We build small robot arms for public laboratories, which buy by tender and keep them for years. Each joint needs a strain wave gear reducer with its own output bearing, between our servo motor and the arm.

1. Supply: 5,000 units a year.
2. Ratio 50 to 1. Output torque 25 N m rated (10 kg on a 0.25 m lever), 56 N m at each start and stop, 98 N m momentarily in an emergency stop.
3. Input speed 3,500 rpm on average, 6,500 rpm at most. The motor gives 0.7 N m when the output gives its rated torque.
4. Backlash from motor shaft to output: 20 arcsec at most, seen at the output.
5. The output carries the arm with no further bearing: up to 5.8 kN at its face, in any direction.
6. At most 105 mm across, 46 mm long and 1.1 kg.
7. Our frame has a 72 mm H7 bore and takes six M5 bolts on an 82 mm circle. All that lies beyond the mounting flange passes through that bore.
8. The motor adapter has a 56 mm H7 bore, 3 mm deep, and six M5 screws on the same 82 mm circle, midway between the frame's, and clears the heads of the frame's bolts. The shaft is 12 mm with a 4 mm key, stands 10 mm out of a shoulder that is level with that bore's floor, and has an M4 or M5 end screw on a washer of up to 16 x 2 mm. We tighten that screw after the motor is on. The shaft runs within 0.03 mm of the adapter's axis.
9. The arm's plate is flat and closed, with a 14 mm spigot up to 8 mm long and eight M6 screws on a 32 mm circle. It is wider than the output and must not rub on fixed parts.
10. Grease stays in and dust stays out, in any position, indoors.
11. A laboratory's technician swaps the whole unit with hand tools, with no fitting to frame or motor.

---

**What the numbers ask for**

At 50 to 1, 25 N m needs 0.5 N m at the input before losses. The motor gives 0.7 N m, so efficiency must reach 71%. The emergency stop scales to 0.7 x 98/25 = 2.7 N m at the input. In the teeth, about 26 mm from the axis, 98 N m is a tangential force of 3.8 kN.

The frame's 72 mm bore is the tightest limit. Flexible gear, output bearing and screws must share it.

**Five choices between motor and arm**

| Choice | Taken | Alternative, and why it loses |
|---|---|---|
| Flexible gear | Cup, fixed at an inward boss | Hat with an outward brim: the same 8.8 mm of free diaphragm and 9 mm of boss, turned outward from a 49.6 mm wall, reach 85 mm |
| Output bearing | One row of crossed rollers | Two thin ball bearings 40 x 52 x 7: about 4 kN static each, while the overhung 5.8 kN puts more than 5.8 kN on the front one |
| Getting the rollers in | Inner ring split in two | Loading plug in the outer ring: it interrupts a loaded raceway |
| Cam on the shaft | Floating, through a sliding coupling | Fixed cam: 0.03 mm of shaft error moves the mesh by 0.013 mm at the flanks, three times the step to which the teeth are matched |
| Internal teeth | Cut in the housing | Separate toothed ring: one more joint to centre and to hold against 98 N m |

**Two teeth of difference, half a millimetre of lift**

The cup has 100 teeth and the housing 102, at module 0.5. Each input turn sets the cup back by two teeth, which gives 50 to 1 with the output reversed. The cam lifts the rim by 0.5 mm on its long axis and lets it fall as much on the short one. With cup tips at 52.2 mm and ring tips at 51.8 mm, the teeth engage 0.7 mm deep and clear by 0.3 mm.

Lugs and slots of the coupling have 0.025 mm of play, acting at 15 mm from the axis. Two pairs give 2 x 0.025/15 rad, or 14 arcsec at the output. That leaves 6 arcsec for the shaft's key and the teeth, which is under 0.001 mm at the teeth's radius. No ordinary tolerance holds this. So ring and wave generator are measured, and each cup is hobbed to its pair in thickness classes of 0.004 mm, in the first class that leaves no play. The key isn't matched: at 6 mm from the axis, 0.009 mm of play would use up all 6 arcsec. Its fit, or the end screw's grip on the hub, must prevent this and is still to be worked out.

**A rim that flexes 13,000 times a minute**

The rim under the teeth is 0.475 mm thick. Lifting it by 0.5 mm bends it to 3 x 210,000 x 0.24 x 0.5/24.7² = about 120 MPa, before the tooth roots concentrate this. The wall is 0.3 mm. The diaphragm tapers from 0.45 mm at the boss to 0.25 mm, where 98 N m makes a shear of 98,000/(2π x 20.5² x 0.25) = 148 MPa.

A finished cup this thin would warp in a quench. It is therefore cut from 42CrMo4 bar that comes quenched and tempered to 36 to 40 HRC, and is not heated again. At 6,500 rpm a plain sliding cam would rub at 17 m/s on the 49 mm bore, so a flexible ball bearing, 35.6 x 49 x 7 mm, lies between.

**Holding the arm**

Twenty-six rollers of 5 mm run on a 50 mm circle, 10.5 mm behind the output face. A radial 5.8 kN at that face loads the worst roller by 4.08 x 5.8/(26 x cos 45°) = 1.3 kN, and its 61 N m of tilt adds about 0.5 kN. Over 3.4 mm of flank, contact pressure is about 2,900 MPa, or 3,000 MPa if the force also leans along the axis by 20°, against the usual static limit of 4,000 MPa.

**Cup to output**

Eight M5 screws of class 12.9, at about 10 kN each, clamp clamp ring, cup boss and race ring to the output flange. Friction holds 8 x 10 kN x 0.12 x 12 mm = 115 N m. Four spring pins would hold 4 x 3.16 kN x 9.5 mm = 120 N m by themselves. Either carries the 98 N m.

**Pieces at 5,000 a year**

| Piece | Material | Process |
|---|---|---|
| Circular spline with housing | ductile iron | sand cast, turned, drilled, teeth broached; the chamber behind the teeth lets the broach run out |
| Outer ring | 100Cr6 | forged, turned, drilled, raceway induction hardened, ground |
| Output flange, race ring | 100Cr6 | turned from bar, drilled, cones hardened, ground; reliefs on the flange free the wheel |
| Separator (26) | PA6 | injection moulded |
| Flexspline | 42CrMo4, pre-hardened | drilled while thick, turned thin, hobbed |
| Clamp ring | C45 | turned, drilled, blackened |
| Cam | 42CrMo4, pre-hardened | turned, oval milled, slot ground |
| Coupling disc | C45 | turned, lugs milled, hardened, ground |
| Input hub | C45 | turned, keyway broached, slots milled, and ground once the end washer is in |
| End washer | 42CrMo4, pre-hardened | turned, rim ground |

Rollers, wave bearing, seal, O-rings, screws, safety washers, pins, shim and circlip are bought.

**Grease and cables**

A 45 x 55 x 4 mm lip seal closes the output. O-rings seal the bearing joint and the motor adapter. A groove in the output face takes a 40.64 x 1.14 mm ring, which is fitted with the arm and is not part of the unit. On it the arm's closed plate shuts the centre bore. The unit has no cables or hoses, and the motor shaft leaves no way for any through the centre.

**Building it and swapping it**

1. Outer ring and output flange lie face down. Every second roller, the separators and the remaining rollers slide in from the open side.
2. Race ring and cup are pressed on, then clamped and pinned. The seal follows.
3. The wave generator, with the end washer in its hub, is turned into the cup and springs it oval.
4. The housing goes over the oval cup, tooth to gap, onto the bearing's spigot. Twelve M3 screws hold it.

With the arm's plate off, the motor's end screw and its key pass through a 10 mm bore in the output. The screw's washer must be wider than the hub's 12 mm bore, so it cannot follow. The unit therefore has an end washer of its own, 17 x 2 mm, in place of the motor's. The hub's recess centres it, and a light press of 0.02 mm holds it there. This press would spread the hub's slots and add to the coupling's play, so they are ground once the washer is in. Its 5.3 mm hole passes an M5 screw and still seats the 7 mm head of an M4. While the screw is tightened, the shaft must be held at the motor, not at the output: there, 2 N m on the screw would put 100 N m on the teeth. Matched parts stay together inside the unit, so it is replaced whole.

**Check against the brief**

| Need | Verdict |
|---|---|
| 1. 5,000 a year | the processes suit it; the pace of hobbing each cup to its pair is to be tested |
| 2. Ratio | met, 50 to 1 |
| 2. Torque | cup fixing met; tooth-root fatigue to be worked out and tested; that the teeth don't jump at 98 N m isn't shown yet |
| 3. Speed and 0.7 N m | to be tested; losses may take 0.2 N m, and are first to be added up |
| 4. 20 arcsec | to be tested; the coupling takes 14, and the key's share is open |
| 5. 5.8 kN | met as a static load; life to be tested |
| 6. Size and mass | met: 93 mm, 41 mm, 0.99 kg |
| 7. Frame | met: 72 mm step, 70 mm beyond it |
| 8. Motor | met: pilot, keyed bore and end screw fit, and the unit's own end washer replaces the motor's |
| 9. Arm plate | met: the spigot's bore is 8.5 mm deep, and the face stands 1 mm beyond the collar |
| 10. Sealing | to be tested; the unit has no seal on the motor shaft, so the motor must bring its own; the buyer is to be asked whether it does |
| 11. Swap | open: it takes only bolts and one end screw, whose washer stays in the unit, but the buyer must say how the motor's shaft can be held, by a brake or from behind |

The tooth roots are the weakest spot. They are estimated to swing by 430 MPa each way and to reach 680 MPa, with almost no fatigue margin at 98 N m. The margin at the 56 N m of every start and stop must be worked out before release; if it is short, the roots need shot peening or the cup a stronger steel. Above 98 N m the teeth can jump, so the arm's drive must limit its emergency stop. Hobbed involutes can be cut with an ordinary hob, but they need eased ring flanks, so that entering tips clear. The raceways' hard skin is thin: the softer core below it is estimated to see 315 MPa of the 400 MPa that it bears.

design.py (build123d, millimetres) builds the pieces and their assembly, and ends with product, the parts list, where each made piece names the folder of its shop programs. Its other words: bodies: what moves as one, the first standing still; joins: how the copies of a body hold; joints: a tree, each at 0 in the pose drawn; flexible: thin and springy; couples: gears, screws, belts and cables; order: each copy with the way it comes from, and how far; show: about six seconds of the product at work; stands: false if it is held, hung or bolted down; mounted: what a wall, door or bench holds; hosted: borne by the machine named in part_of; bends: pressed aside as the other moves; part_of: the larger machine; carries: the load of its use; yearly: how many are made in a year; spec: the ratings, loads, sizes and flows of such a product; tools: tool points with their payload.

FILE: design.py
"""Strain wave gear reducer, size 20, cup type, 50 to 1, with a crossed roller output bearing and an Oldham input coupling."""

import math

from build123d import *


# Lengths run along the unit's axis, from the flange's input face (0) toward the output.
EDGE = 0.4  # usual chamfer
LEAD = 0.3  # lead-in of small seats
SINK = 0.2  # chamfer at the mouth of a hole
DRILL_POINT = 140
PITCH = {3: 0.5, 5: 0.8, 6: 1.0}  # metric coarse threads

# Gearing: each input turn sets the cup back by two teeth.
# The cup is drawn round, as it is made; the oval wave generator is drawn into the rim by as much as it springs it outward
MODULE = 0.5
CUP_TEETH = 100
RING_TEETH = CUP_TEETH + 2
RATIO = CUP_TEETH // (RING_TEETH - CUP_TEETH)
LIFT = MODULE  # the cam lifts the cup's rim so far on its long axis
PRESSURE_ANGLE = 20
SHIFT = 1.2
CUP_ROOT_D = MODULE * (CUP_TEETH - 2.5 + 2 * SHIFT)
CUP_TIP_D = MODULE * (CUP_TEETH + 2 + 2 * SHIFT)
CUP_ROOT_R = 0.3 * MODULE
RING_TIP_D = 51.8  # the teeth engage 0.7 deep on the long axis, and clear by 0.3 on the short one
TIP_CLEARANCE = 0.15
RING_ROOT_D = CUP_TIP_D + 2 * (LIFT + TIP_CLEARANCE)
MESH_D, RING_FLANK = 52.5, 23.5  # here the ring's flank, at this angle, is tangent to a lifted cup tooth
RING_KNEE_D, RING_EASE_R = 52.3, 0.6  # inside this the flank curves away, so that the cup's tips enter 0.06 clear
FLANK_PLAY = 0.005  # a side, over the balls on the long axis; the teeth beside that axis take it up
# Ring and wave generator are measured, and each cup is hobbed to its pair, in the first class of tooth thickness that leaves no play.
CLASS_STEP, CLASS_RANGE = 0.004, 0.028

# Circular spline, in one piece with the housing
PILOT_D, PILOT_H = 56, 3  # h7, centres the motor adapter
FLANGE_D, FLANGE_T = 93, 10
STEP_D, STEP_Z, STEP_R = 72, 15.5, 0.4  # h7, centres the unit in the host's frame
BODY_D, SEAM_Z = 70, 21.5
MOUNT_PCD, MOUNT_N = 82, 6  # plain holes for M5 bolts (ISO 273), and as many M5 threads between them
MOUNT_HOLE, MOUNT_THREAD = 5.5, 5
RING_TEETH_Z = 7.5  # end of the internal teeth
CHAMBER_D, CHAMBER_Z = 57, 10.1  # grease chamber behind the teeth; its H7 mouth centres the bearing
JOINT_CORD, JOINT_GROOVE_D, JOINT_GROOVE_H = 1, 59.5, 0.8  # O-ring 57 x 1 under the bearing
INPUT_CORD, INPUT_GROOVE_D, INPUT_GROOVE_W, INPUT_GROOVE_H = 2, 66.5, 2.6, 1.5  # for the motor adapter's O-ring
INPUT_RING_BORE = 66  # stretched onto the groove's inner wall

# Bearing outer ring and its screws
RING_Z, RING_EDGE = 33.5, 0.6
COLLAR_D, COLLAR_Z = 58, 37
CENTRING_OVER = 0.02  # light press of the two spigots that centre the cup in the ring's teeth, within 0.013 together
SPIGOT_D, SPIGOT_H = CHAMBER_D + CENTRING_OVER, 5  # m6, ground with the raceway; it bears over 3.6
SCREW_PCD, SCREW_N, SCREW_D, SCREW_HOLE = 64, 12, 3, 3.4
SCREW_L, SCREW_THREAD_H, SCREW_DRILL_H = 18, 7, 9
WASHER_BORE, WASHER_D, WASHER_T = 3.2, 5.5, 0.45
NOTCH_ANGLE, NOTCH_L, NOTCH_DEPTH, NOTCH_R = 258, 6, 0.7, 5

# Crossed rollers: the outer ring is whole, and the inner one is split, into the output flange and the race ring behind it.
RACE_D, RACE_Z = 50, 27.5
ROLLER_D, ROLLER_L, ROLLER_N = 5, 4.8, 26
RACE_GAP = 0.5  # from the roller circle to each ring's shoulder
RACE_V = ROLLER_D / math.sqrt(2)  # from the roller circle to the apex of each groove
RACE_CASE = 1.2  # depth of the hard skin under every flank before grinding; it keeps the rollers' stress out of the soft core
RELIEF_W, RELIEF_H = 1.2, 0.2  # grinding relief and grease channel at the apex
SPLIT_Z = RACE_Z - RELIEF_W / 2  # the race ring's face is ground to suit its set, and so gives the preload
SEPARATOR_W, SEPARATOR_H, SEPARATOR_R, SEPARATOR_HOLE = 3.8, 2.1, 0.5, 1.5
SEPARATOR_WEB = 0.95  # leaves 0.9 of play in the whole train, too little for a separator to leave both its rollers
SADDLE_R = ROLLER_D / 2 + 0.1

# Output flange and its seal
OUTPUT_D, OUTPUT_Z = 45, 38
OUTPUT_BORE, OUTPUT_BORE_Z = 14, 29.5  # H7, centres the load
ACCESS_BORE = 10  # lets a key reach the motor's end screw; the load's flange shuts it on the face O-ring
SHOULDER_Z = 32
UNDERCUT_R, UNDERCUT_H = 0.5, 0.2  # grinding reliefs behind seal track, spigot and bore
OUTPUT_PCD, OUTPUT_N, OUTPUT_THREAD = 32, 8, 6
OUTPUT_THREAD_H = 9  # the holes run through, and the race ring shuts them
FACE_GROOVE_D, FACE_GROOVE_W, FACE_GROOVE_H = 40.4, 1.5, 0.9  # for the user's O-ring 40.64 x 1.14: squeezed 21%, groove filled to 76%
CUP_SCREW_PCD, CUP_SCREW_N, CUP_SCREW_D = 24, 8, 5
CUP_SCREW_L, CUP_SCREW_HOLE = 20, 5.3
CUP_PIN_PCD, CUP_PIN_N = 19, 4
PIN_D, CUP_PIN_L, PIN_WALL, PIN_SLOT, PIN_LEAD, PIN_TAPER = 3, 16, 0.6, 0.36, 0.6, 0.3  # ISO 8752 spring pins, 3.4 across when free
CUP_SEAT = 14  # H7 bore of race ring and cup
CUP_SPIGOT_D, CUP_SPIGOT_Z = CUP_SEAT + CENTRING_OVER, 16.5  # n6, ground with the raceway
OUTPUT_ANGLE = 9
SEAL_D = 55  # H8 seat
SEAL_W, SEAL_SEAT_Z = 4, 32.7
SEAL_MARK_PCD, SEAL_MARK_N, SEAL_MARK, SEAL_ANGLE = 51, 12, (0.8, 2.5, 0.4), 17  # pockets in the seal's face

# Flexspline and clamp ring
CUP_BORE, CUP_WALL, MOUTH_Z = 49, 0.3, -2.5
CUP_TEETH_Z, BAND_Z = 6.5, 8.5  # the teeth run out between these
# The sprung cup is a cone: it lifts 0.62 at the mouth and 0.35 at the teeth's inner end.
# Each flank tapers from a crown toward both ends; toward the mouth this cancels the cone, so that the flank bears along its length.
CROWN_Z, LEAD_TAPER = 3, 0.011  # mm a flank for each mm of length
MOUTH_RELIEF, TIP_RELIEF = 0.1, 0.2  # the tips fall off from the balls toward the mouth, and from the crown inward
FLOOR_Z, DIAPHRAGM_T, CUP_CORNER_R = 18.5, 0.25, 1.5
ROOT_T, TAPER_D = 0.45, 41  # the diaphragm thickens toward the boss, where it bends most
BOSS_D, BOSS_R = 32, 1.2
CLAMP_T, CLAMP_BORE, CLAMP_R = 2.5, 14.1, 0.8

# Wave generator
CAM_D, CAM_Z, CAM_W = 35.6, -2, 7  # the round size of the bearing's bore, and the cam's place and width
CAM_OVER = 0.02  # press fit in the bearing, which takes up the bearing's radial play
LIP_D, LIP_T = 38, 0.6  # takes the bearing's thrust toward the input, as the coupling disc does toward the output
CAM_BORE, CAM_RECESS_D = 20.5, 30  # the cam floats 0.25 on the hub
BALL_D, BALL_N, BALL_GROOVE = 4, 23, 0.4
BALL_PCD = (CAM_D + CUP_BORE) / 2
CAGE_T, CAGE_W, CAGE_GAP = 1.8, 4, 0.4
DISC_D, DISC_BORE, DISC_T = 42, 21, 2  # its rim keeps the ball cage in
SLOT_W, SLOT_H, SLOT_FLOOR, SLOT_R = 6, 2.5, 10.3, 1.7
LUG_W, LUG_L, LUG_H, LUG_PCD, LUG_R = SLOT_W - 0.025, 4.5, 2.2, 27.5, 1  # lugs and slots are ground; their play is 14 arcsec at the output
HUB_D, HUB_FLANGE_D = 20, 32
HUB_BORE, KEY_W, KEY_TO = 12, 4, 7.8  # motor shaft 12 (H7) with a DIN 6885 key 4 x 4
HUB_RECESS_D, HUB_RECESS_H = 17, 2  # H7, centres and sinks the end washer; the head of the motor's M4 or M5 screw stands free between the cup screws
END_WASHER_BORE = 5.3  # passes an M5 screw, and still seats the head of an M4
END_WASHER_D = HUB_RECESS_D + 0.02  # r6, a light press
CLIP_GROOVE_D, CLIP_GROOVE_W, CLIP_EDGE = 19, 1.3, 1.5  # DIN 471 groove for a 20 mm shaft
CLIP_T, CLIP_B, CLIP_LUG, CLIP_HOLE, CLIP_GAP = 1.2, 2.6, 4, 2, 3.6
SHIM_BORE, SHIM_D, SHIM_T = 20.06, 28, 0.5  # DIN 988
END_FLOAT = 0.2  # leaves the coupling free to slide; a shim of another thickness sets it
WAVE_ANGLE = 90
RING_PHASE = WAVE_ANGLE + (OUTPUT_ANGLE - WAVE_ANGLE) * CUP_TEETH / RING_TEETH  # brings tooth to gap on the long axis
HUB_Z = -PILOT_H  # flush with the pilot within 0.3; the hub's other end then runs 1.5 from the cup screws
LIP_Z = CAM_Z - LIP_T
CLIP_Z = HUB_Z + CLIP_EDGE
SHIM_Z = CLIP_Z + CLIP_T
CAM_RECESS_Z = SHIM_Z + SHIM_T + END_FLOAT
DISC_Z = CAM_Z + CAM_W
HUB_FLANGE_Z = DISC_Z + DISC_T
HUB_END_Z = HUB_FLANGE_Z + SLOT_H
BALL_Z = CAM_Z + CAM_W / 2


def half_section(*corners):
    """A sketch to revolve, through corners given as (diameter, length)."""
    with BuildSketch(Plane.XZ) as section:
        with BuildLine():
            Polyline(*[(d / 2, z) for d, z in corners], close=True)
        make_face()
    return section.sketch


def rims(part, *places):
    """The round edges at (diameter, length)."""
    circles = part.edges().filter_by(GeomType.CIRCLE)
    return [e for e in circles for d, z in places if abs(2 * e.radius - d) < 1e-4 and (e.arc_center - Vector(0, 0, z)).length < 1e-4]


def through_hole(d, z0, z1):
    """What a through hole takes away, with both mouths chamfered."""
    mouth = d + 2 * SINK
    with BuildPart() as hole:
        revolve(half_section((0, z0), (mouth, z0), (d, z0 + SINK), (d, z1 - SINK), (mouth, z1), (0, z1)), Axis.Z)
    return hole.part


def blind_thread(d, top, thread_h, drill_h):
    """What a hole that is tapped part of its way takes away, down from top."""
    core = d - PITCH[d]
    tip = top - drill_h - core / 2 / math.tan(math.radians(DRILL_POINT / 2))
    with BuildPart() as hole:
        revolve(half_section((0, top), (d + 2 * SINK, top), (d, top - SINK), (d, top - thread_h), (core, top - thread_h), (core, top - drill_h), (0, tip)), Axis.Z)
    return hole.part


def cup_holes(z0, z1):
    """What the holes for the cup's screws and pins take out of a piece between two lengths; the pins find a chamfer on the output side."""
    with BuildPart() as holes:
        with BuildSketch(Plane.XY.offset(z0)):
            with PolarLocations(CUP_SCREW_PCD / 2, CUP_SCREW_N, 180 / CUP_SCREW_N):
                Circle(CUP_SCREW_HOLE / 2)
        extrude(amount=z1 - z0)
        pin = revolve(half_section((0, z0), (PIN_D, z0), (PIN_D, z1 - SINK), (PIN_D + 2 * SINK, z1), (0, z1)), Axis.Z, mode=Mode.PRIVATE)
        with PolarLocations(CUP_PIN_PCD / 2, CUP_PIN_N, 180 / CUP_PIN_N):
            add(pin)
    return holes.part


def polar(r, angle):
    return r * math.cos(angle), r * math.sin(angle)


def cup_tooth_half(r, z):
    """Half the thickness of a cup tooth at radius r and length z, in radians."""
    alpha, pitch_r = math.radians(PRESSURE_ANGLE), MODULE * CUP_TEETH / 2
    there, taper = math.acos(pitch_r * math.cos(alpha) / r), LEAD_TAPER * abs(z - CROWN_Z) / pitch_r
    return (math.pi / 2 + 2 * SHIFT * math.tan(alpha)) / CUP_TEETH + (math.tan(alpha) - alpha) - (math.tan(there) - there) - taper


def cup_tooth_gap():
    """What the hob takes away between two cup teeth: narrowest at the crown, with rounded roots."""
    root, over = CUP_ROOT_D / 2, CUP_TIP_D / 2 + 0.1
    with BuildPart() as gap:
        for z in (MOUTH_Z - 1, CROWN_Z, BAND_Z):
            flank = [(r, cup_tooth_half(r, z)) for r in (root, (root + over) / 2, over)]
            with BuildSketch(Plane.XY.offset(z)) as section:
                with BuildLine():
                    near = ThreePointArc(*[polar(r, half) for r, half in flank])
                    far = ThreePointArc(*[polar(r, math.tau / CUP_TEETH - half) for r, half in flank])
                    Line(near @ 0, far @ 0)
                    Line(near @ 1, far @ 1)
                make_face()
                fillet(section.vertices().sort_by(Axis.X)[:2], CUP_ROOT_R)
        loft(ruled=True)
    return gap.part


def ring_teeth():
    """The toothed bore of the ring. Each gap has a round root, straight flanks, and arcs that ease these toward the tips."""
    slope, touch = math.radians(RING_FLANK), MESH_D / 2 - LIFT
    apex = MESH_D / 2 + (touch * cup_tooth_half(touch, BALL_Z) + FLANK_PLAY) / math.tan(slope)  # where the two flanks would meet
    root_r = (apex - RING_ROOT_D / 2) * math.sin(slope) / (1 - math.sin(slope))
    top, knee = ((x, (apex - x) * math.tan(slope)) for x in (RING_ROOT_D / 2 - root_r * (1 - math.sin(slope)), RING_KNEE_D / 2))
    with BuildSketch() as gap:
        with BuildLine():
            flank = Line(top, knee)
            ease = JernArc(knee, flank % 1, RING_EASE_R, RING_FLANK - 90)
            Line(ease @ 1, ((ease @ 1).X, 0))
            mirror(about=Plane.XZ)
            ThreePointArc(top, (RING_ROOT_D / 2, 0), (top[0], -top[1]))
        make_face()
    with BuildSketch() as teeth:
        Circle(RING_TIP_D / 2)
        with PolarLocations(0, RING_TEETH, RING_PHASE):
            add(gap.sketch)
    return teeth.sketch


def outer_raceway():
    """Corners of the outer ring's V groove with its relief, from the input side on."""
    half = [(RACE_GAP, RACE_V - RACE_GAP), (RACE_V - RELIEF_W / 2, RELIEF_W / 2), (RACE_V + RELIEF_H, RELIEF_W / 2)]
    return [(RACE_D + 2 * r, RACE_Z - z) for r, z in half] + [(RACE_D + 2 * r, RACE_Z + z) for r, z in reversed(half)]


def inner_flank(side):
    """Ends of one cone of the inner raceway, from the split to the shoulder: side 1 on the output flange, -1 on the race ring."""
    return [(RACE_D - 2 * (RACE_V - side * (z - RACE_Z)), z) for z in (SPLIT_Z, RACE_Z + side * (RACE_V - RACE_GAP))]


def oval(d):
    """Half axes of a ring of diameter d once it sits on the cam."""
    return d / 2 + LIFT, d / 2 - LIFT


def ball_places():
    a, b = oval(BALL_PCD)
    return [(a * math.cos(math.tau * k / BALL_N), b * math.sin(math.tau * k / BALL_N), BALL_Z) for k in range(BALL_N)]


def make_circular_spline():
    groove_out, teeth = INPUT_GROOVE_D + 2 * INPUT_GROOVE_W, ring_teeth()
    with BuildPart() as housing:
        revolve(half_section(
            (RING_TIP_D, -PILOT_H), (PILOT_D, -PILOT_H), (PILOT_D, 0), (FLANGE_D, 0), (FLANGE_D, FLANGE_T), (STEP_D, FLANGE_T),
            (STEP_D, STEP_Z - (STEP_D - BODY_D) / 2), (BODY_D, STEP_Z), (BODY_D, SEAM_Z), (JOINT_GROOVE_D, SEAM_Z),
            (JOINT_GROOVE_D, SEAM_Z - JOINT_GROOVE_H), (CHAMBER_D, SEAM_Z - JOINT_GROOVE_H), (CHAMBER_D, CHAMBER_Z), (RING_TIP_D, RING_TEETH_Z)), Axis.Z)
        chamfer(rims(housing, (PILOT_D, -PILOT_H), (FLANGE_D, 0), (FLANGE_D, FLANGE_T), (BODY_D, SEAM_Z)), EDGE)
        chamfer(rims(housing, (RING_TIP_D, -PILOT_H), (CHAMBER_D, SEAM_Z - JOINT_GROOVE_H)), LEAD)
        fillet(rims(housing, (STEP_D, FLANGE_T)), STEP_R)
        revolve(half_section((INPUT_GROOVE_D, 0), (groove_out, 0), (groove_out, INPUT_GROOVE_H), (INPUT_GROOVE_D, INPUT_GROOVE_H)), Axis.Z, mode=Mode.SUBTRACT)
        with PolarLocations(MOUNT_PCD / 2, MOUNT_N):
            add(through_hole(MOUNT_THREAD, 0, FLANGE_T), mode=Mode.SUBTRACT)
        with PolarLocations(MOUNT_PCD / 2, MOUNT_N, 180 / MOUNT_N):
            add(through_hole(MOUNT_HOLE, 0, FLANGE_T), mode=Mode.SUBTRACT)
        with PolarLocations(SCREW_PCD / 2, SCREW_N):
            add(blind_thread(SCREW_D, SEAM_Z, SCREW_THREAD_H, SCREW_DRILL_H), mode=Mode.SUBTRACT)
        with BuildSketch(Plane.XY.offset(-PILOT_H)):  # internal teeth
            add(teeth)
        extrude(amount=PILOT_H + CHAMBER_Z, mode=Mode.SUBTRACT)
    return housing.part


def make_outer_ring():
    bore, back = RACE_D + 2 * RACE_GAP, SEAM_Z - SPIGOT_H
    with BuildPart() as ring:
        revolve(half_section(
            (bore, SEAL_SEAT_Z), (SEAL_D, SEAL_SEAT_Z), (SEAL_D, COLLAR_Z), (COLLAR_D, COLLAR_Z), (COLLAR_D, RING_Z), (BODY_D, RING_Z),
            (BODY_D, SEAM_Z), (SPIGOT_D, SEAM_Z), (SPIGOT_D, back), (bore, back), *outer_raceway()), Axis.Z)
        chamfer(rims(ring, (BODY_D, RING_Z)), RING_EDGE)
        chamfer(rims(ring, (BODY_D, SEAM_Z)), EDGE)
        chamfer(rims(ring, (SEAL_D, COLLAR_Z), (COLLAR_D, COLLAR_Z), (SPIGOT_D, back), (bore, back), (bore, SEAL_SEAT_Z)), LEAD)
        with PolarLocations(SCREW_PCD / 2, SCREW_N):
            add(through_hole(SCREW_HOLE, SEAM_Z, RING_Z), mode=Mode.SUBTRACT)
        with BuildSketch(Plane.XY.offset(RING_Z)):  # notch in the front edge
            with PolarLocations(BODY_D / 2 + NOTCH_R - NOTCH_DEPTH, 1, NOTCH_ANGLE):
                Circle(NOTCH_R)
        extrude(amount=-NOTCH_L, mode=Mode.SUBTRACT)
    return ring.part


def make_output_flange():
    """Carries the front cone of the inner raceway, and the spigot that centres race ring, cup and clamp ring."""
    shoulder, groove_out = RACE_D - 2 * RACE_GAP, FACE_GROOVE_D + 2 * FACE_GROOVE_W
    floor, neck, waist = OUTPUT_Z - FACE_GROOVE_H, OUTPUT_D - 2 * UNDERCUT_H, CUP_SPIGOT_D - 2 * UNDERCUT_H
    with BuildPart() as flange:
        revolve(half_section(
            (ACCESS_BORE, CUP_SPIGOT_Z), (CUP_SPIGOT_D, CUP_SPIGOT_Z), (CUP_SPIGOT_D, SPLIT_Z - 2 * UNDERCUT_R - UNDERCUT_H), (waist, SPLIT_Z - 2 * UNDERCUT_R),
            (waist, SPLIT_Z), *inner_flank(1), (shoulder, SHOULDER_Z), (neck, SHOULDER_Z), (neck, SHOULDER_Z + 2 * UNDERCUT_R),
            (OUTPUT_D, SHOULDER_Z + 2 * UNDERCUT_R + UNDERCUT_H), (OUTPUT_D, OUTPUT_Z), (OUTPUT_BORE, OUTPUT_Z), (OUTPUT_BORE, OUTPUT_BORE_Z + RELIEF_W),
            (OUTPUT_BORE + 2 * UNDERCUT_H, OUTPUT_BORE_Z + RELIEF_W), (OUTPUT_BORE + 2 * UNDERCUT_H, OUTPUT_BORE_Z), (ACCESS_BORE, OUTPUT_BORE_Z)), Axis.Z)
        fillet(rims(flange, (neck, SHOULDER_Z), (waist, SPLIT_Z)), UNDERCUT_R)
        chamfer(rims(flange, (CUP_SPIGOT_D, CUP_SPIGOT_Z), (ACCESS_BORE, CUP_SPIGOT_Z), (shoulder, SHOULDER_Z), (OUTPUT_D, OUTPUT_Z), (OUTPUT_BORE, OUTPUT_Z)), LEAD)
        revolve(half_section((FACE_GROOVE_D, floor), (groove_out, floor), (groove_out, OUTPUT_Z), (FACE_GROOVE_D, OUTPUT_Z)), Axis.Z, mode=Mode.SUBTRACT)
        with PolarLocations(OUTPUT_PCD / 2, OUTPUT_N):
            add(blind_thread(OUTPUT_THREAD, OUTPUT_Z, OUTPUT_THREAD_H, OUTPUT_Z - SPLIT_Z + 1), mode=Mode.SUBTRACT)
        with PolarLocations(CUP_SCREW_PCD / 2, CUP_SCREW_N, 180 / CUP_SCREW_N):
            add(through_hole(CUP_SCREW_D, SPLIT_Z, OUTPUT_Z), mode=Mode.SUBTRACT)
        with PolarLocations(CUP_PIN_PCD / 2, CUP_PIN_N, 180 / CUP_PIN_N):
            add(through_hole(PIN_D, SPLIT_Z, OUTPUT_Z), mode=Mode.SUBTRACT)
    return flange.part


def make_race_ring():
    """Rear cone of the inner raceway: it shuts the bearing once the rollers lie in it, and the cup's screws clamp it to the flange"""
    shoulder, holes = RACE_D - 2 * RACE_GAP, cup_holes(SEAM_Z, SPLIT_Z)
    with BuildPart() as ring:
        revolve(half_section((CUP_SEAT, SPLIT_Z), *inner_flank(-1), (shoulder, SEAM_Z), (CUP_SEAT, SEAM_Z)), Axis.Z)
        chamfer(rims(ring, (CUP_SEAT, SPLIT_Z), (CUP_SEAT, SEAM_Z), (shoulder, SEAM_Z)), LEAD)
        add(holes, mode=Mode.SUBTRACT)
    return ring.part


def make_separator():
    """Two saddles at right angles keep neighbouring rollers apart; it floats in the raceway, so that both bear along their length. The hole holds grease"""
    offset = SEPARATOR_WEB / 2 + SADDLE_R
    with BuildPart() as separator:
        with BuildSketch():
            RectangleRounded(SEPARATOR_W, SEPARATOR_W, SEPARATOR_R)
            Circle(SEPARATOR_HOLE / 2, mode=Mode.SUBTRACT)
        extrude(amount=SEPARATOR_H / 2, both=True)
        for plane, z in ((Plane.YZ, offset), (Plane.XZ, -offset)):
            with BuildSketch(plane):
                with Locations((0, z)):
                    Circle(SADDLE_R)
            extrude(amount=SEPARATOR_W, both=True, mode=Mode.SUBTRACT)
    return separator.part


def make_flexspline():
    """Round, as it is made: the wave generator springs its mouth oval, and so lifts the teeth into the ring's"""
    wall, back = CUP_BORE + 2 * CUP_WALL, FLOOR_Z + DIAPHRAGM_T
    mouth, gap, holes = CUP_TIP_D - 2 * MOUTH_RELIEF, cup_tooth_gap(), cup_holes(FLOOR_Z, SEAM_Z)
    with BuildPart() as cup:
        revolve(half_section(
            (CUP_BORE, MOUTH_Z), (mouth, MOUTH_Z), (CUP_TIP_D, BALL_Z), (CUP_TIP_D, CROWN_Z), (CUP_TIP_D - 2 * TIP_RELIEF, CUP_TEETH_Z), (wall, BAND_Z), (wall, back),
            (TAPER_D, back), (BOSS_D, FLOOR_Z + ROOT_T), (BOSS_D, SEAM_Z), (CUP_SEAT, SEAM_Z), (CUP_SEAT, FLOOR_Z), (CUP_BORE, FLOOR_Z)), Axis.Z)
        fillet(rims(cup, (CUP_BORE, FLOOR_Z)), CUP_CORNER_R)
        fillet(rims(cup, (wall, back)), CUP_CORNER_R + CUP_WALL)
        fillet(rims(cup, (BOSS_D, FLOOR_Z + ROOT_T)), BOSS_R)
        chamfer(rims(cup, (mouth, MOUTH_Z), (BOSS_D, SEAM_Z), (CUP_SEAT, SEAM_Z)), LEAD)
        chamfer(rims(cup, (CUP_BORE, MOUTH_Z)), SINK)
        add(holes, mode=Mode.SUBTRACT)
        with PolarLocations(0, CUP_TEETH):
            add(gap, mode=Mode.SUBTRACT)
    return cup.part


def make_clamp_ring():
    """Spreads the screws' force over the cup's boss; its edge beside the diaphragm is rounded"""
    seat = FLOOR_Z - CLAMP_T
    with BuildPart() as clamp:
        revolve(half_section((CLAMP_BORE, seat), (BOSS_D, seat), (BOSS_D, FLOOR_Z), (CLAMP_BORE, FLOOR_Z)), Axis.Z)
        fillet(rims(clamp, (BOSS_D, FLOOR_Z)), CLAMP_R)
        chamfer(rims(clamp, (CLAMP_BORE, FLOOR_Z)), LEAD)
        with BuildSketch(Plane.XY.offset(seat)):
            with PolarLocations(CUP_SCREW_PCD / 2, CUP_SCREW_N, 180 / CUP_SCREW_N):
                Circle(CUP_SCREW_HOLE / 2)
        extrude(amount=CLAMP_T, mode=Mode.SUBTRACT)
    return clamp.part


def make_cam():
    """The coupling's slot lies on the short axis, where the bearing carries no load"""
    with BuildPart() as cam:
        with BuildSketch(Plane.XY.offset(CAM_Z)):
            Ellipse(*oval(CAM_D + CAM_OVER))
        extrude(amount=CAM_W)
        chamfer(cam.edges().group_by(Axis.Z)[-1], LEAD)
        with BuildSketch(Plane.XY.offset(LIP_Z)):
            Circle(LIP_D / 2)
        extrude(amount=LIP_T)
        revolve(half_section((0, LIP_Z), (CAM_RECESS_D, LIP_Z), (CAM_RECESS_D, CAM_RECESS_Z), (CAM_BORE, CAM_RECESS_Z), (CAM_BORE, DISC_Z), (0, DISC_Z)), Axis.Z, mode=Mode.SUBTRACT)
        chamfer(rims(cam, (CAM_RECESS_D, LIP_Z), (CAM_BORE, CAM_RECESS_Z), (CAM_BORE, DISC_Z)), LEAD)
        with BuildSketch(Plane.XY.offset(DISC_Z)):
            Rectangle(SLOT_W, LIP_D)
        extrude(amount=-SLOT_H, mode=Mode.SUBTRACT)
    return cam.part


def make_coupling_disc():
    """Oldham disc: one pair of lugs slides in the cam, the other in the hub"""
    with BuildPart() as disc:
        revolve(half_section((DISC_BORE, DISC_Z), (DISC_D, DISC_Z), (DISC_D, HUB_FLANGE_Z), (DISC_BORE, HUB_FLANGE_Z)), Axis.Z)
        chamfer(disc.edges().filter_by(GeomType.CIRCLE), LEAD)
        for z, way, angle in ((DISC_Z, -1, 90), (HUB_FLANGE_Z, 1, 0)):
            with BuildSketch(Plane.XY.offset(z)):
                with PolarLocations(LUG_PCD / 2, 2, angle):
                    RectangleRounded(LUG_L, LUG_W, LUG_R)
            extrude(amount=way * LUG_H)
            chamfer(disc.edges().group_by(Axis.Z)[-1 if way > 0 else 0], LEAD)
    return disc.part


def make_input_hub():
    """Keyed to the motor shaft, between its shoulder and an end screw; drives the coupling disc by two slots in its flange"""
    floor = HUB_END_Z - HUB_RECESS_H
    with BuildPart() as hub:
        revolve(half_section(
            (HUB_BORE, HUB_Z), (HUB_D, HUB_Z), (HUB_D, CLIP_Z), (CLIP_GROOVE_D, CLIP_Z), (CLIP_GROOVE_D, CLIP_Z + CLIP_GROOVE_W), (HUB_D, CLIP_Z + CLIP_GROOVE_W),
            (HUB_D, HUB_FLANGE_Z), (HUB_FLANGE_D, HUB_FLANGE_Z), (HUB_FLANGE_D, HUB_END_Z), (HUB_RECESS_D, HUB_END_Z), (HUB_RECESS_D, floor), (HUB_BORE, floor)), Axis.Z)
        chamfer(rims(hub, (HUB_BORE, HUB_Z), (HUB_D, HUB_Z), (HUB_FLANGE_D, HUB_FLANGE_Z), (HUB_FLANGE_D, HUB_END_Z), (HUB_RECESS_D, HUB_END_Z), (HUB_BORE, floor)), LEAD)
        with BuildSketch(Plane.XY.offset(HUB_FLANGE_Z)):
            with PolarLocations(SLOT_FLOOR, 2):
                RectangleRounded(HUB_FLANGE_D / 2, SLOT_W, SLOT_R, align=(Align.MIN, Align.CENTER))
        extrude(amount=SLOT_H, mode=Mode.SUBTRACT)
        with BuildSketch(Plane.XY.offset(HUB_Z)):
            Rectangle(KEY_TO, KEY_W, align=(Align.MIN, Align.CENTER))
        extrude(amount=HUB_END_Z - HUB_Z, mode=Mode.SUBTRACT)
    return hub.part


def make_end_washer():
    """Takes the motor's end screw, in place of the motor's own washer; pre-hardened, so that it doesn't dish over the hub's bore"""
    with BuildPart() as washer:
        revolve(half_section((END_WASHER_BORE, 0), (END_WASHER_D, 0), (END_WASHER_D, HUB_RECESS_H), (END_WASHER_BORE, HUB_RECESS_H)), Axis.Z)
        chamfer(rims(washer, (END_WASHER_D, 0), (END_WASHER_D, HUB_RECESS_H)), LEAD)
    return washer.part


def wave_ring(bore, outside):
    """A ring of the flexible bearing, oval as it sits on the cam"""
    a, b = oval(BALL_PCD)
    with BuildPart() as ring:
        with BuildSketch(Plane.XY.offset(CAM_Z)):
            Ellipse(*oval(outside))
            Ellipse(*oval(bore), mode=Mode.SUBTRACT)
        extrude(amount=CAM_W)
        chamfer(ring.edges().filter_by(GeomType.ELLIPSE), LEAD)
        with BuildLine(Plane.XY.offset(BALL_Z)) as track:
            EllipticalCenterArc((0, 0), a, b, 0, arc_size=360)
        with BuildSketch(Plane.XZ):
            with Locations((a, BALL_Z)):
                Circle(BALL_D / 2 + 0.01)
        sweep(path=track.line, is_frenet=True, mode=Mode.SUBTRACT)
    return ring.part


def make_wave_bearing_inner_ring():
    return wave_ring(CAM_D, BALL_PCD - BALL_D + 2 * BALL_GROOVE)


def make_wave_bearing_outer_ring():
    return wave_ring(BALL_PCD + BALL_D - 2 * BALL_GROOVE, CUP_BORE)


def make_wave_bearing_ball():
    with BuildPart() as ball:
        Sphere(BALL_D / 2)
    return ball.part


def make_wave_bearing_cage():
    """A crown that snaps over the balls from the disc's side"""
    with BuildPart() as cage:
        with BuildSketch(Plane.XY.offset(DISC_Z - CAGE_GAP)):
            Ellipse(*oval(BALL_PCD + CAGE_T))
            Ellipse(*oval(BALL_PCD - CAGE_T), mode=Mode.SUBTRACT)
        extrude(amount=-CAGE_W)
        with Locations(*ball_places()):
            Sphere(BALL_D / 2 + 0.05, mode=Mode.SUBTRACT)
    return cage.part


def make_roller():
    with BuildPart() as roller:
        Cylinder(ROLLER_D / 2, ROLLER_L)
        chamfer(roller.edges().filter_by(GeomType.CIRCLE), SINK)
    return roller.part


def make_output_seal():
    """Lip seal with a garter spring; its air side lies on z = 0."""
    r, room, w = OUTPUT_D / 2, (SEAL_D - OUTPUT_D) / 2, SEAL_W
    case = [(0.93, 0), (1, 0.1), (1, 0.9), (0.93, 1), (0.76, 1), (0.72, 0.95), (0.72, 0.28)]
    lip = [(0.3, 0.28), (0.25, 0.42), (0.3, 0.56), (0.3, 0.76), (0.36, 0.8), (0.36, 0.88), (0.3, 0.95), (0.23, 0.95), (0, 0.72), (0.205, 0.28), (0.22, 0)]
    with BuildPart() as seal:
        with BuildSketch(Plane.XZ):
            with BuildLine():
                Polyline(*[(r + a * room, b * w) for a, b in case], *[(r + a * w, b * w) for a, b in lip], close=True)
            make_face()
            with Locations((r + 0.34 * w, 0.66 * w)):
                Circle(0.07 * w)
        revolve(axis=Axis.Z)
        with BuildSketch():
            with PolarLocations(SEAL_MARK_PCD / 2, SEAL_MARK_N):
                Rectangle(*SEAL_MARK[:2])
        extrude(amount=SEAL_MARK[2], mode=Mode.SUBTRACT)
    return seal.part


def socket_screw(d, length, head_d, key):
    """ISO 4762"""
    with BuildPart() as screw:
        revolve(half_section((0, -length), (d, -length), (d, 0), (head_d, 0), (head_d, d), (0, d)), Axis.Z)
        chamfer(rims(screw, (d, -length)), 0.12 * d)
        fillet(rims(screw, (head_d, d)), 0.12 * d)
        with BuildSketch(Plane.XY.offset(d)):
            RegularPolygon(key / 2, 6, major_radius=False)
        extrude(amount=-0.55 * d, mode=Mode.SUBTRACT)
    return screw.part


def make_ring_screw():
    return socket_screw(SCREW_D, SCREW_L, 5.5, 2.5)


def make_cup_screw():
    return socket_screw(CUP_SCREW_D, CUP_SCREW_L, 8.5, 4)


def flat_ring(bore, d, t):
    with BuildPart() as ring:
        revolve(half_section((bore, 0), (d, 0), (d, t), (bore, t)), Axis.Z)
    return ring.part


def make_safety_washer():
    return flat_ring(WASHER_BORE, WASHER_D, WASHER_T)


def make_shim():
    return flat_ring(SHIM_BORE, SHIM_D, SHIM_T)


def make_cup_pin():
    """ISO 8752, as it sits squeezed in its hole; its slot lies in the line of the load"""
    bore, end = PIN_D - 2 * PIN_WALL, PIN_D - 2 * PIN_TAPER
    with BuildPart() as pin:
        revolve(half_section((bore, 0), (end, 0), (PIN_D, PIN_LEAD), (PIN_D, CUP_PIN_L - PIN_LEAD), (end, CUP_PIN_L), (bore, CUP_PIN_L)), Axis.Z)
        with BuildSketch():
            Rectangle(PIN_SLOT, PIN_D, align=(Align.CENTER, Align.MAX))
        extrude(amount=CUP_PIN_L, mode=Mode.SUBTRACT)
    return pin.part


def o_ring(bore, cord):
    with BuildPart() as ring:
        Torus((bore + cord) / 2, cord / 2)
    return ring.part


def make_joint_o_ring():
    return o_ring(CHAMBER_D, JOINT_CORD)


def make_input_o_ring():
    return o_ring(INPUT_RING_BORE, INPUT_CORD)


def make_circlip():
    inner, across = CLIP_GROOVE_D / 2, (CLIP_GAP + CLIP_LUG) / 2
    down = math.sqrt((inner + CLIP_LUG - CLIP_HOLE) ** 2 - across**2)
    with BuildPart() as clip:
        with BuildSketch() as flat:
            with Locations((0, 0.2 * CLIP_B)):
                Circle(inner + 0.8 * CLIP_B)  # off centre: the ring thins toward its lugs
            with Locations((-across, -0.6 * inner), (across, -0.6 * inner)):
                Rectangle(CLIP_LUG, inner + CLIP_LUG, align=(Align.CENTER, Align.MAX))
            Circle(inner + CLIP_LUG, mode=Mode.INTERSECT)
            Circle(inner, mode=Mode.SUBTRACT)
            Rectangle(CLIP_GAP, inner + 2 * CLIP_LUG, align=(Align.CENTER, Align.MAX), mode=Mode.SUBTRACT)
            fillet(flat.vertices(), 0.15 * CLIP_B)
            with Locations((-across, -down), (across, -down)):
                Circle(CLIP_HOLE / 2, mode=Mode.SUBTRACT)
        extrude(amount=CLIP_T)
    return clip.part


UNIT = Pos(0, 0, FLANGE_D / 2) * Rot(90, 0, 0)
OUTPUT = UNIT * Rot(0, 0, OUTPUT_ANGLE)
WAVE = UNIT * Rot(0, 0, WAVE_ANGLE)
ROLLER_STEP = 360 / ROLLER_N


def circle_of(frame, pcd, count, z, start=0):
    return [frame * Rot(0, 0, start + 360 * k / count) * Pos(pcd / 2, 0, z) for k in range(count)]


def roller_place(k):
    """Even rollers lie along the output flange's cone, odd ones across it."""
    return UNIT * Rot(0, 0, ROLLER_STEP * k) * Pos(RACE_D / 2, 0, RACE_Z) * Rot(0, 45 + 90 * (k % 2), 0)


def separator_place(k):
    """After roller k, on the shortest line between its axis and the next one's, which leans and lies inside the roller circle."""
    half = math.radians(ROLLER_STEP / 2)
    r, lean = RACE_D / 2 * math.cos(half) / (1 + math.sin(half) ** 2), math.degrees(math.atan(math.sin(half)))
    return UNIT * Rot(0, 0, ROLLER_STEP * (k + 0.5)) * Pos(r, 0, RACE_Z) * Rot(lean * (-1) ** k, 0, 0) * Rot(0, 135 + 90 * (k % 2), 0) * Rot(90, 0, 0)


if __name__ == "__main__":
    roller, separator, ball = make_roller(), make_separator(), make_wave_bearing_ball()
    ring_screw, washer, cup_screw, cup_pin = make_ring_screw(), make_safety_washer(), make_cup_screw(), make_cup_pin()
    assembly = Compound(children=[
        UNIT * make_circular_spline(),  # Circular spline-1
        UNIT * make_outer_ring(),  # Outer ring-1
        UNIT * Pos(0, 0, SEAL_SEAT_Z + SEAL_W) * Rot(0, 0, SEAL_ANGLE) * Rot(180, 0, 0) * make_output_seal(),  # Output seal-1
        UNIT * Pos(0, 0, SEAM_Z - JOINT_GROOVE_H / 2) * make_joint_o_ring(),  # Joint O-ring-1
        UNIT * Pos(0, 0, INPUT_GROOVE_H - INPUT_CORD / 2) * make_input_o_ring(),  # Input O-ring-1
        *[place * washer for place in circle_of(UNIT, SCREW_PCD, SCREW_N, RING_Z)],  # Safety washer
        *[place * ring_screw for place in circle_of(UNIT, SCREW_PCD, SCREW_N, RING_Z + WASHER_T)],  # Ring screw
        *[roller_place(k) * roller for k in range(ROLLER_N)],  # Roller
        *[separator_place(k) * separator for k in range(ROLLER_N)],  # Separator
        OUTPUT * make_output_flange(),  # Output flange-1
        OUTPUT * make_race_ring(),  # Race ring-1
        OUTPUT * make_flexspline(),  # Flexspline-1
        OUTPUT * make_clamp_ring(),  # Clamp ring-1
        *[place * cup_pin for place in circle_of(OUTPUT, CUP_PIN_PCD, CUP_PIN_N, FLOOR_Z, 180 / CUP_PIN_N)],  # Cup pin
        *[place * Rot(180, 0, 0) * cup_screw for place in circle_of(OUTPUT, CUP_SCREW_PCD, CUP_SCREW_N, FLOOR_Z - CLAMP_T, 180 / CUP_SCREW_N)],  # Cup screw
        WAVE * make_input_hub(),  # Input hub-1
        WAVE * Pos(0, 0, HUB_END_Z - HUB_RECESS_H) * make_end_washer(),  # End washer-1
        WAVE * make_coupling_disc(),  # Coupling disc-1
        WAVE * make_cam(),  # Cam-1
        WAVE * Pos(0, 0, SHIM_Z) * make_shim(),  # Shim-1
        WAVE * Pos(0, 0, CLIP_Z) * make_circlip(),  # Circlip-1
        WAVE * make_wave_bearing_inner_ring(),  # Wave bearing inner ring-1
        WAVE * make_wave_bearing_outer_ring(),  # Wave bearing outer ring-1
        WAVE * make_wave_bearing_cage(),  # Wave bearing cage-1
        *[WAVE * Pos(*place) * ball for place in ball_places()],  # Wave bearing ball
    ])


def copies(name, count):
    return [f"{name}-{k + 1}" for k in range(count)]


def on_axis(z):
    return [0, -z, FLANGE_D / 2]


TO_OUTPUT, TO_INPUT = [0, -1, 0], [0, 1, 0]
WAVE_BEARING = f"flexible ball bearing {CAM_D} x {CUP_BORE} x {CAM_W} for a size 20 wave generator"
WAVE_BEARING_PARTS = ["Wave bearing inner ring-1", "Wave bearing outer ring-1", "Wave bearing cage-1", *copies("Wave bearing ball", BALL_N)]


def at_roller(k, inward, along, back):
    """A move at roller k: toward the axis, along the roller circle, and toward the input."""
    angle = math.radians(ROLLER_STEP * k)
    return [-inward * math.cos(angle) - along * math.sin(angle), back, -inward * math.sin(angle) + along * math.cos(angle)]


def roller_in(k):
    """It slides down the output flange's cone, from the open input side."""
    return {"put": [f"Roller-{k + 1}"], "path": [at_roller(k, 7, 0, 7), at_roller(k, 0, 0, 12)]}


def separator_in(k):
    """It goes down the empty place of the even roller beside it, and is pushed onto the odd one."""
    empty, way = (k + 1, 1) if k % 2 else (k, -1)
    return {"put": [f"Separator-{k + 1}"], "path": [at_roller(k + 0.5 + way / 4, 0, 2 * way, 0), at_roller(empty, 7, 0, 7), at_roller(empty, 0, 0, 12)]}


product = {
    "name": "Strain wave gear reducer, size 20, 50 to 1",
    "yearly": 5000,
    "part_of": "robot joint with its servo motor",
    "stands": False,
    "mounted": ["Circular spline-1"],
    "pieces": {
        "Circular spline": {"folder": "circular_spline", "material": "ductile iron", "finish": "bright steel"},
        "Outer ring": {"folder": "outer_ring", "material": "bearing steel 100Cr6", "finish": "bright steel"},
        "Output flange": {"folder": "output_flange", "material": "bearing steel 100Cr6", "finish": "bright steel"},
        "Race ring": {"folder": "race_ring", "material": "bearing steel 100Cr6", "finish": "bright steel"},
        "Separator": {"folder": "separator", "material": "PA6", "finish": "white plastic"},
        "Flexspline": {"folder": "flexspline", "material": "alloy steel 42CrMo4", "finish": "bright steel", "flexible": True},
        "Clamp ring": {"folder": "clamp_ring", "material": "steel C45", "finish": "blackened steel"},
        # The cam is cut from bar that comes quenched and tempered.
        "Cam": {"folder": "cam", "material": "alloy steel 42CrMo4", "finish": "bright steel"},
        "Coupling disc": {"folder": "coupling_disc", "material": "steel C45", "finish": "bright steel"},
        "Input hub": {"folder": "input_hub", "material": "steel C45", "finish": "bright steel"},
        "End washer": {"folder": "end_washer", "material": "alloy steel 42CrMo4", "finish": "bright steel"},
        "Roller": {"bought": f"cylindrical bearing roller {ROLLER_D} x {ROLLER_L}, hardened and ground", "material": "bearing steel", "finish": "bright steel"},
        "Wave bearing inner ring": {"bought": WAVE_BEARING, "material": "bearing steel", "finish": "bright steel"},
        "Wave bearing outer ring": {"bought": WAVE_BEARING, "material": "bearing steel", "finish": "bright steel"},
        "Wave bearing ball": {"bought": WAVE_BEARING, "material": "bearing steel", "finish": "chrome"},
        "Wave bearing cage": {"bought": WAVE_BEARING, "material": "PA6-GF30", "finish": "#8a6a3a plastic"},
        "Output seal": {"bought": f"rotary shaft seal {OUTPUT_D} x {SEAL_D} x {SEAL_W}, type A, nbr", "material": "rubber", "finish": "black rubber", "grams": 5},
        "Joint O-ring": {"bought": f"ORING {CHAMBER_D}x{JOINT_CORD}"},
        "Input O-ring": {"bought": f"ORING {INPUT_RING_BORE}x{INPUT_CORD}"},
        # Both kinds of screw are of class 12.9 and set in threadlocker, which also seals the cup screws' through threads
        "Ring screw": {"bought": f"ISO4762 M{SCREW_D}x{SCREW_L}", "finish": "bright steel"},
        "Safety washer": {"bought": f"serrated safety washer S3, {WASHER_BORE} x {WASHER_D} x {WASHER_T}", "material": "spring steel", "finish": "blackened steel"},
        "Cup screw": {"bought": f"ISO4762 M{CUP_SCREW_D}x{CUP_SCREW_L}", "finish": "bright steel"},
        "Cup pin": {"bought": f"slotted spring pin ISO 8752 {PIN_D} x {CUP_PIN_L}, heavy duty, 6.32 kN", "material": "spring steel", "finish": "oiled spring steel", "grams": 0.53, "flexible": True},
        "Shim": {"bought": f"shim ring {HUB_D} x {SHIM_D} x {SHIM_T}, steel, DIN 988", "material": "steel strip, cold rolled", "finish": "bright steel", "grams": 1.2},
        "Circlip": {"bought": "shaft circlip DIN 471 20 x 1.2, groove 19 x 1.3", "material": "spring steel", "finish": "blackened spring steel", "grams": 1.3, "flexible": True},
    },
    "bodies": {
        # Rollers and separators are counted to the housing, though they go round at half the output's speed
        "housing": ["Circular spline-1"],
        "output": ["Output flange-1", "Race ring-1", "Flexspline-1", "Clamp ring-1", *copies("Cup pin", CUP_PIN_N), *copies("Cup screw", CUP_SCREW_N)],
        # Only the oval of the bearing's outer ring travels with the cam: its steel stays with the cup, and balls and cage run at under half speed.
        # Disc and cam also slide on the hub by up to 0.25. All this is taken as one body
        "wave generator": ["Input hub-1", "End washer-1", "Coupling disc-1", "Cam-1", "Shim-1", "Circlip-1", *WAVE_BEARING_PARTS],
    },
    "joins": [
        ["Outer ring-1", "Circular spline-1", "press"],
        *[[part, "Output flange-1", "press"] for part in ("Race ring-1", "Flexspline-1")],
        ["Output seal-1", "Outer ring-1", "press"],
        ["Input O-ring-1", "Circular spline-1", "press"],  # it holds by its own stretch
        ["Wave bearing inner ring-1", "Cam-1", "press"],
        ["End washer-1", "Input hub-1", "press"],
        *[[pin, part, "press"] for pin in copies("Cup pin", CUP_PIN_N) for part in ("Output flange-1", "Race ring-1", "Flexspline-1")],
    ],
    "joints": [
        # The motor's shaft and bearings carry the wave generator.
        {"name": "input", "type": "hinge", "on": "housing", "moves": "wave generator", "at": on_axis(BALL_Z), "axis": TO_OUTPUT, "hosted": True},
        {"name": "output", "type": "hinge", "on": "housing", "moves": "output", "at": on_axis(RACE_Z), "axis": TO_OUTPUT},
    ],
    # The teeth that mesh are the cup's 100 and the housing's 102; the driver named here is the smooth ring that rolls them into each other
    "couples": [{"follows": "output", "drive": "input", "ratio": -1 / RATIO, "between": ["Flexspline-1", "Wave bearing outer ring-1"]}],
    # The cup is drawn round, with its tips 0.2 beyond the ring's. In use the wave generator holds it oval; when that is drawn out, the ring's teeth do
    "bends": [["Flexspline-1", "Wave bearing outer ring-1"], ["Flexspline-1", "Circular spline-1"]],
    "tools": [{"on": "Output flange-1", "at": on_axis(OUTPUT_Z), "payload_kg": 10}],  # the rated 25 N m on a lever of 0.25 m
    "order": [
        {"put": ["Outer ring-1"]},
        {"put": ["Output flange-1"], "from": TO_OUTPUT, "travel": 25},
        # Both lie output face down on a stepped fixture, whose guide pins stand through the flange's pin holes and clock race ring and cup.
        *[roller_in(k) for k in range(1, ROLLER_N, 2)],
        *[separator_in(k) for k in range(ROLLER_N)],
        *[roller_in(k) for k in range(0, ROLLER_N, 2)],  # these slide in along their own axes, between two saddles
        {"put": ["Race ring-1"], "from": TO_INPUT, "travel": 15},
        {"put": ["Flexspline-1"], "from": TO_INPUT, "travel": 12},  # pressed by its boss
        {"put": ["Clamp ring-1"], "from": TO_INPUT, "travel": 35},
        {"put": copies("Cup screw", CUP_SCREW_N), "from": TO_INPUT, "travel": 42},
        {"put": copies("Cup pin", CUP_PIN_N), "from": TO_OUTPUT, "travel": 25},  # before the screws' last torque
        {"put": ["Output seal-1"], "from": TO_OUTPUT, "travel": 12},  # over a sleeve that guards its lip
        {"put": ["Joint O-ring-1"], "from": TO_INPUT, "travel": 30},
        {"group": "wave generator", "steps": [
            {"put": ["Input hub-1"]},
            {"put": ["End washer-1"], "from": TO_OUTPUT, "travel": 8},  # then the hub's slots are ground
            {"put": ["Coupling disc-1"], "from": TO_INPUT, "travel": 18},
            {"put": WAVE_BEARING_PARTS, "from": TO_INPUT, "travel": 12},
            {"put": ["Cam-1"], "from": TO_INPUT, "travel": 12},  # pressed into the bearing, which the disc backs
            {"put": ["Shim-1"], "from": TO_INPUT, "travel": 8},
            {"put": ["Circlip-1"], "from": TO_INPUT, "travel": 8},
        ]},
        {"put": ["@wave generator"], "from": TO_INPUT, "travel": 60},  # it is turned as it goes in, and springs the cup oval
        {"put": ["Circular spline-1"], "from": TO_INPUT, "travel": 30},  # over the oval cup, tooth to gap; the teeth are in mesh before the spigot enters
        {"put": copies("Safety washer", SCREW_N), "from": TO_OUTPUT, "travel": 10},
        {"put": copies("Ring screw", SCREW_N), "from": TO_OUTPUT, "travel": 25},
        {"put": ["Input O-ring-1"], "from": TO_INPUT, "travel": 45},
    ],
    # It is sold without motor, brake or encoder, and so has no drives, supply or cables.
    "show": [
        {"move": {"input": 720}, "seconds": 1.5, "steady": True},
        {"move": {"input": 180 * RATIO}, "seconds": 3},
        {"move": {"input": 90 * RATIO}, "seconds": 1.5},
    ],
    "carries": [{"on": ["Output flange-1"], "newtons": 5800}],  # the output bearing's dynamic rating
    "spec": {
        "size": [FLANGE_D, PILOT_H + OUTPUT_Z, FLANGE_D],
        "grams": 990,
        "mates": [["Circular spline-1", f"PCD {MOUNT_PCD}"], ["Output flange-1", f"PCD {OUTPUT_PCD}"]],
        "loads": [{"joint": "output", "newton_metres": 98}],  # momentary peak; 25 rated, 56 at start and stop
        # The 0.7 N m at the input come from the host's motor, which is not sold with the unit.
        "work": [{"drive": "input", "by": "motor", "out": "output", "travel": 360 / RATIO, "newtons": 25000, "rated": 700}],
    },
}
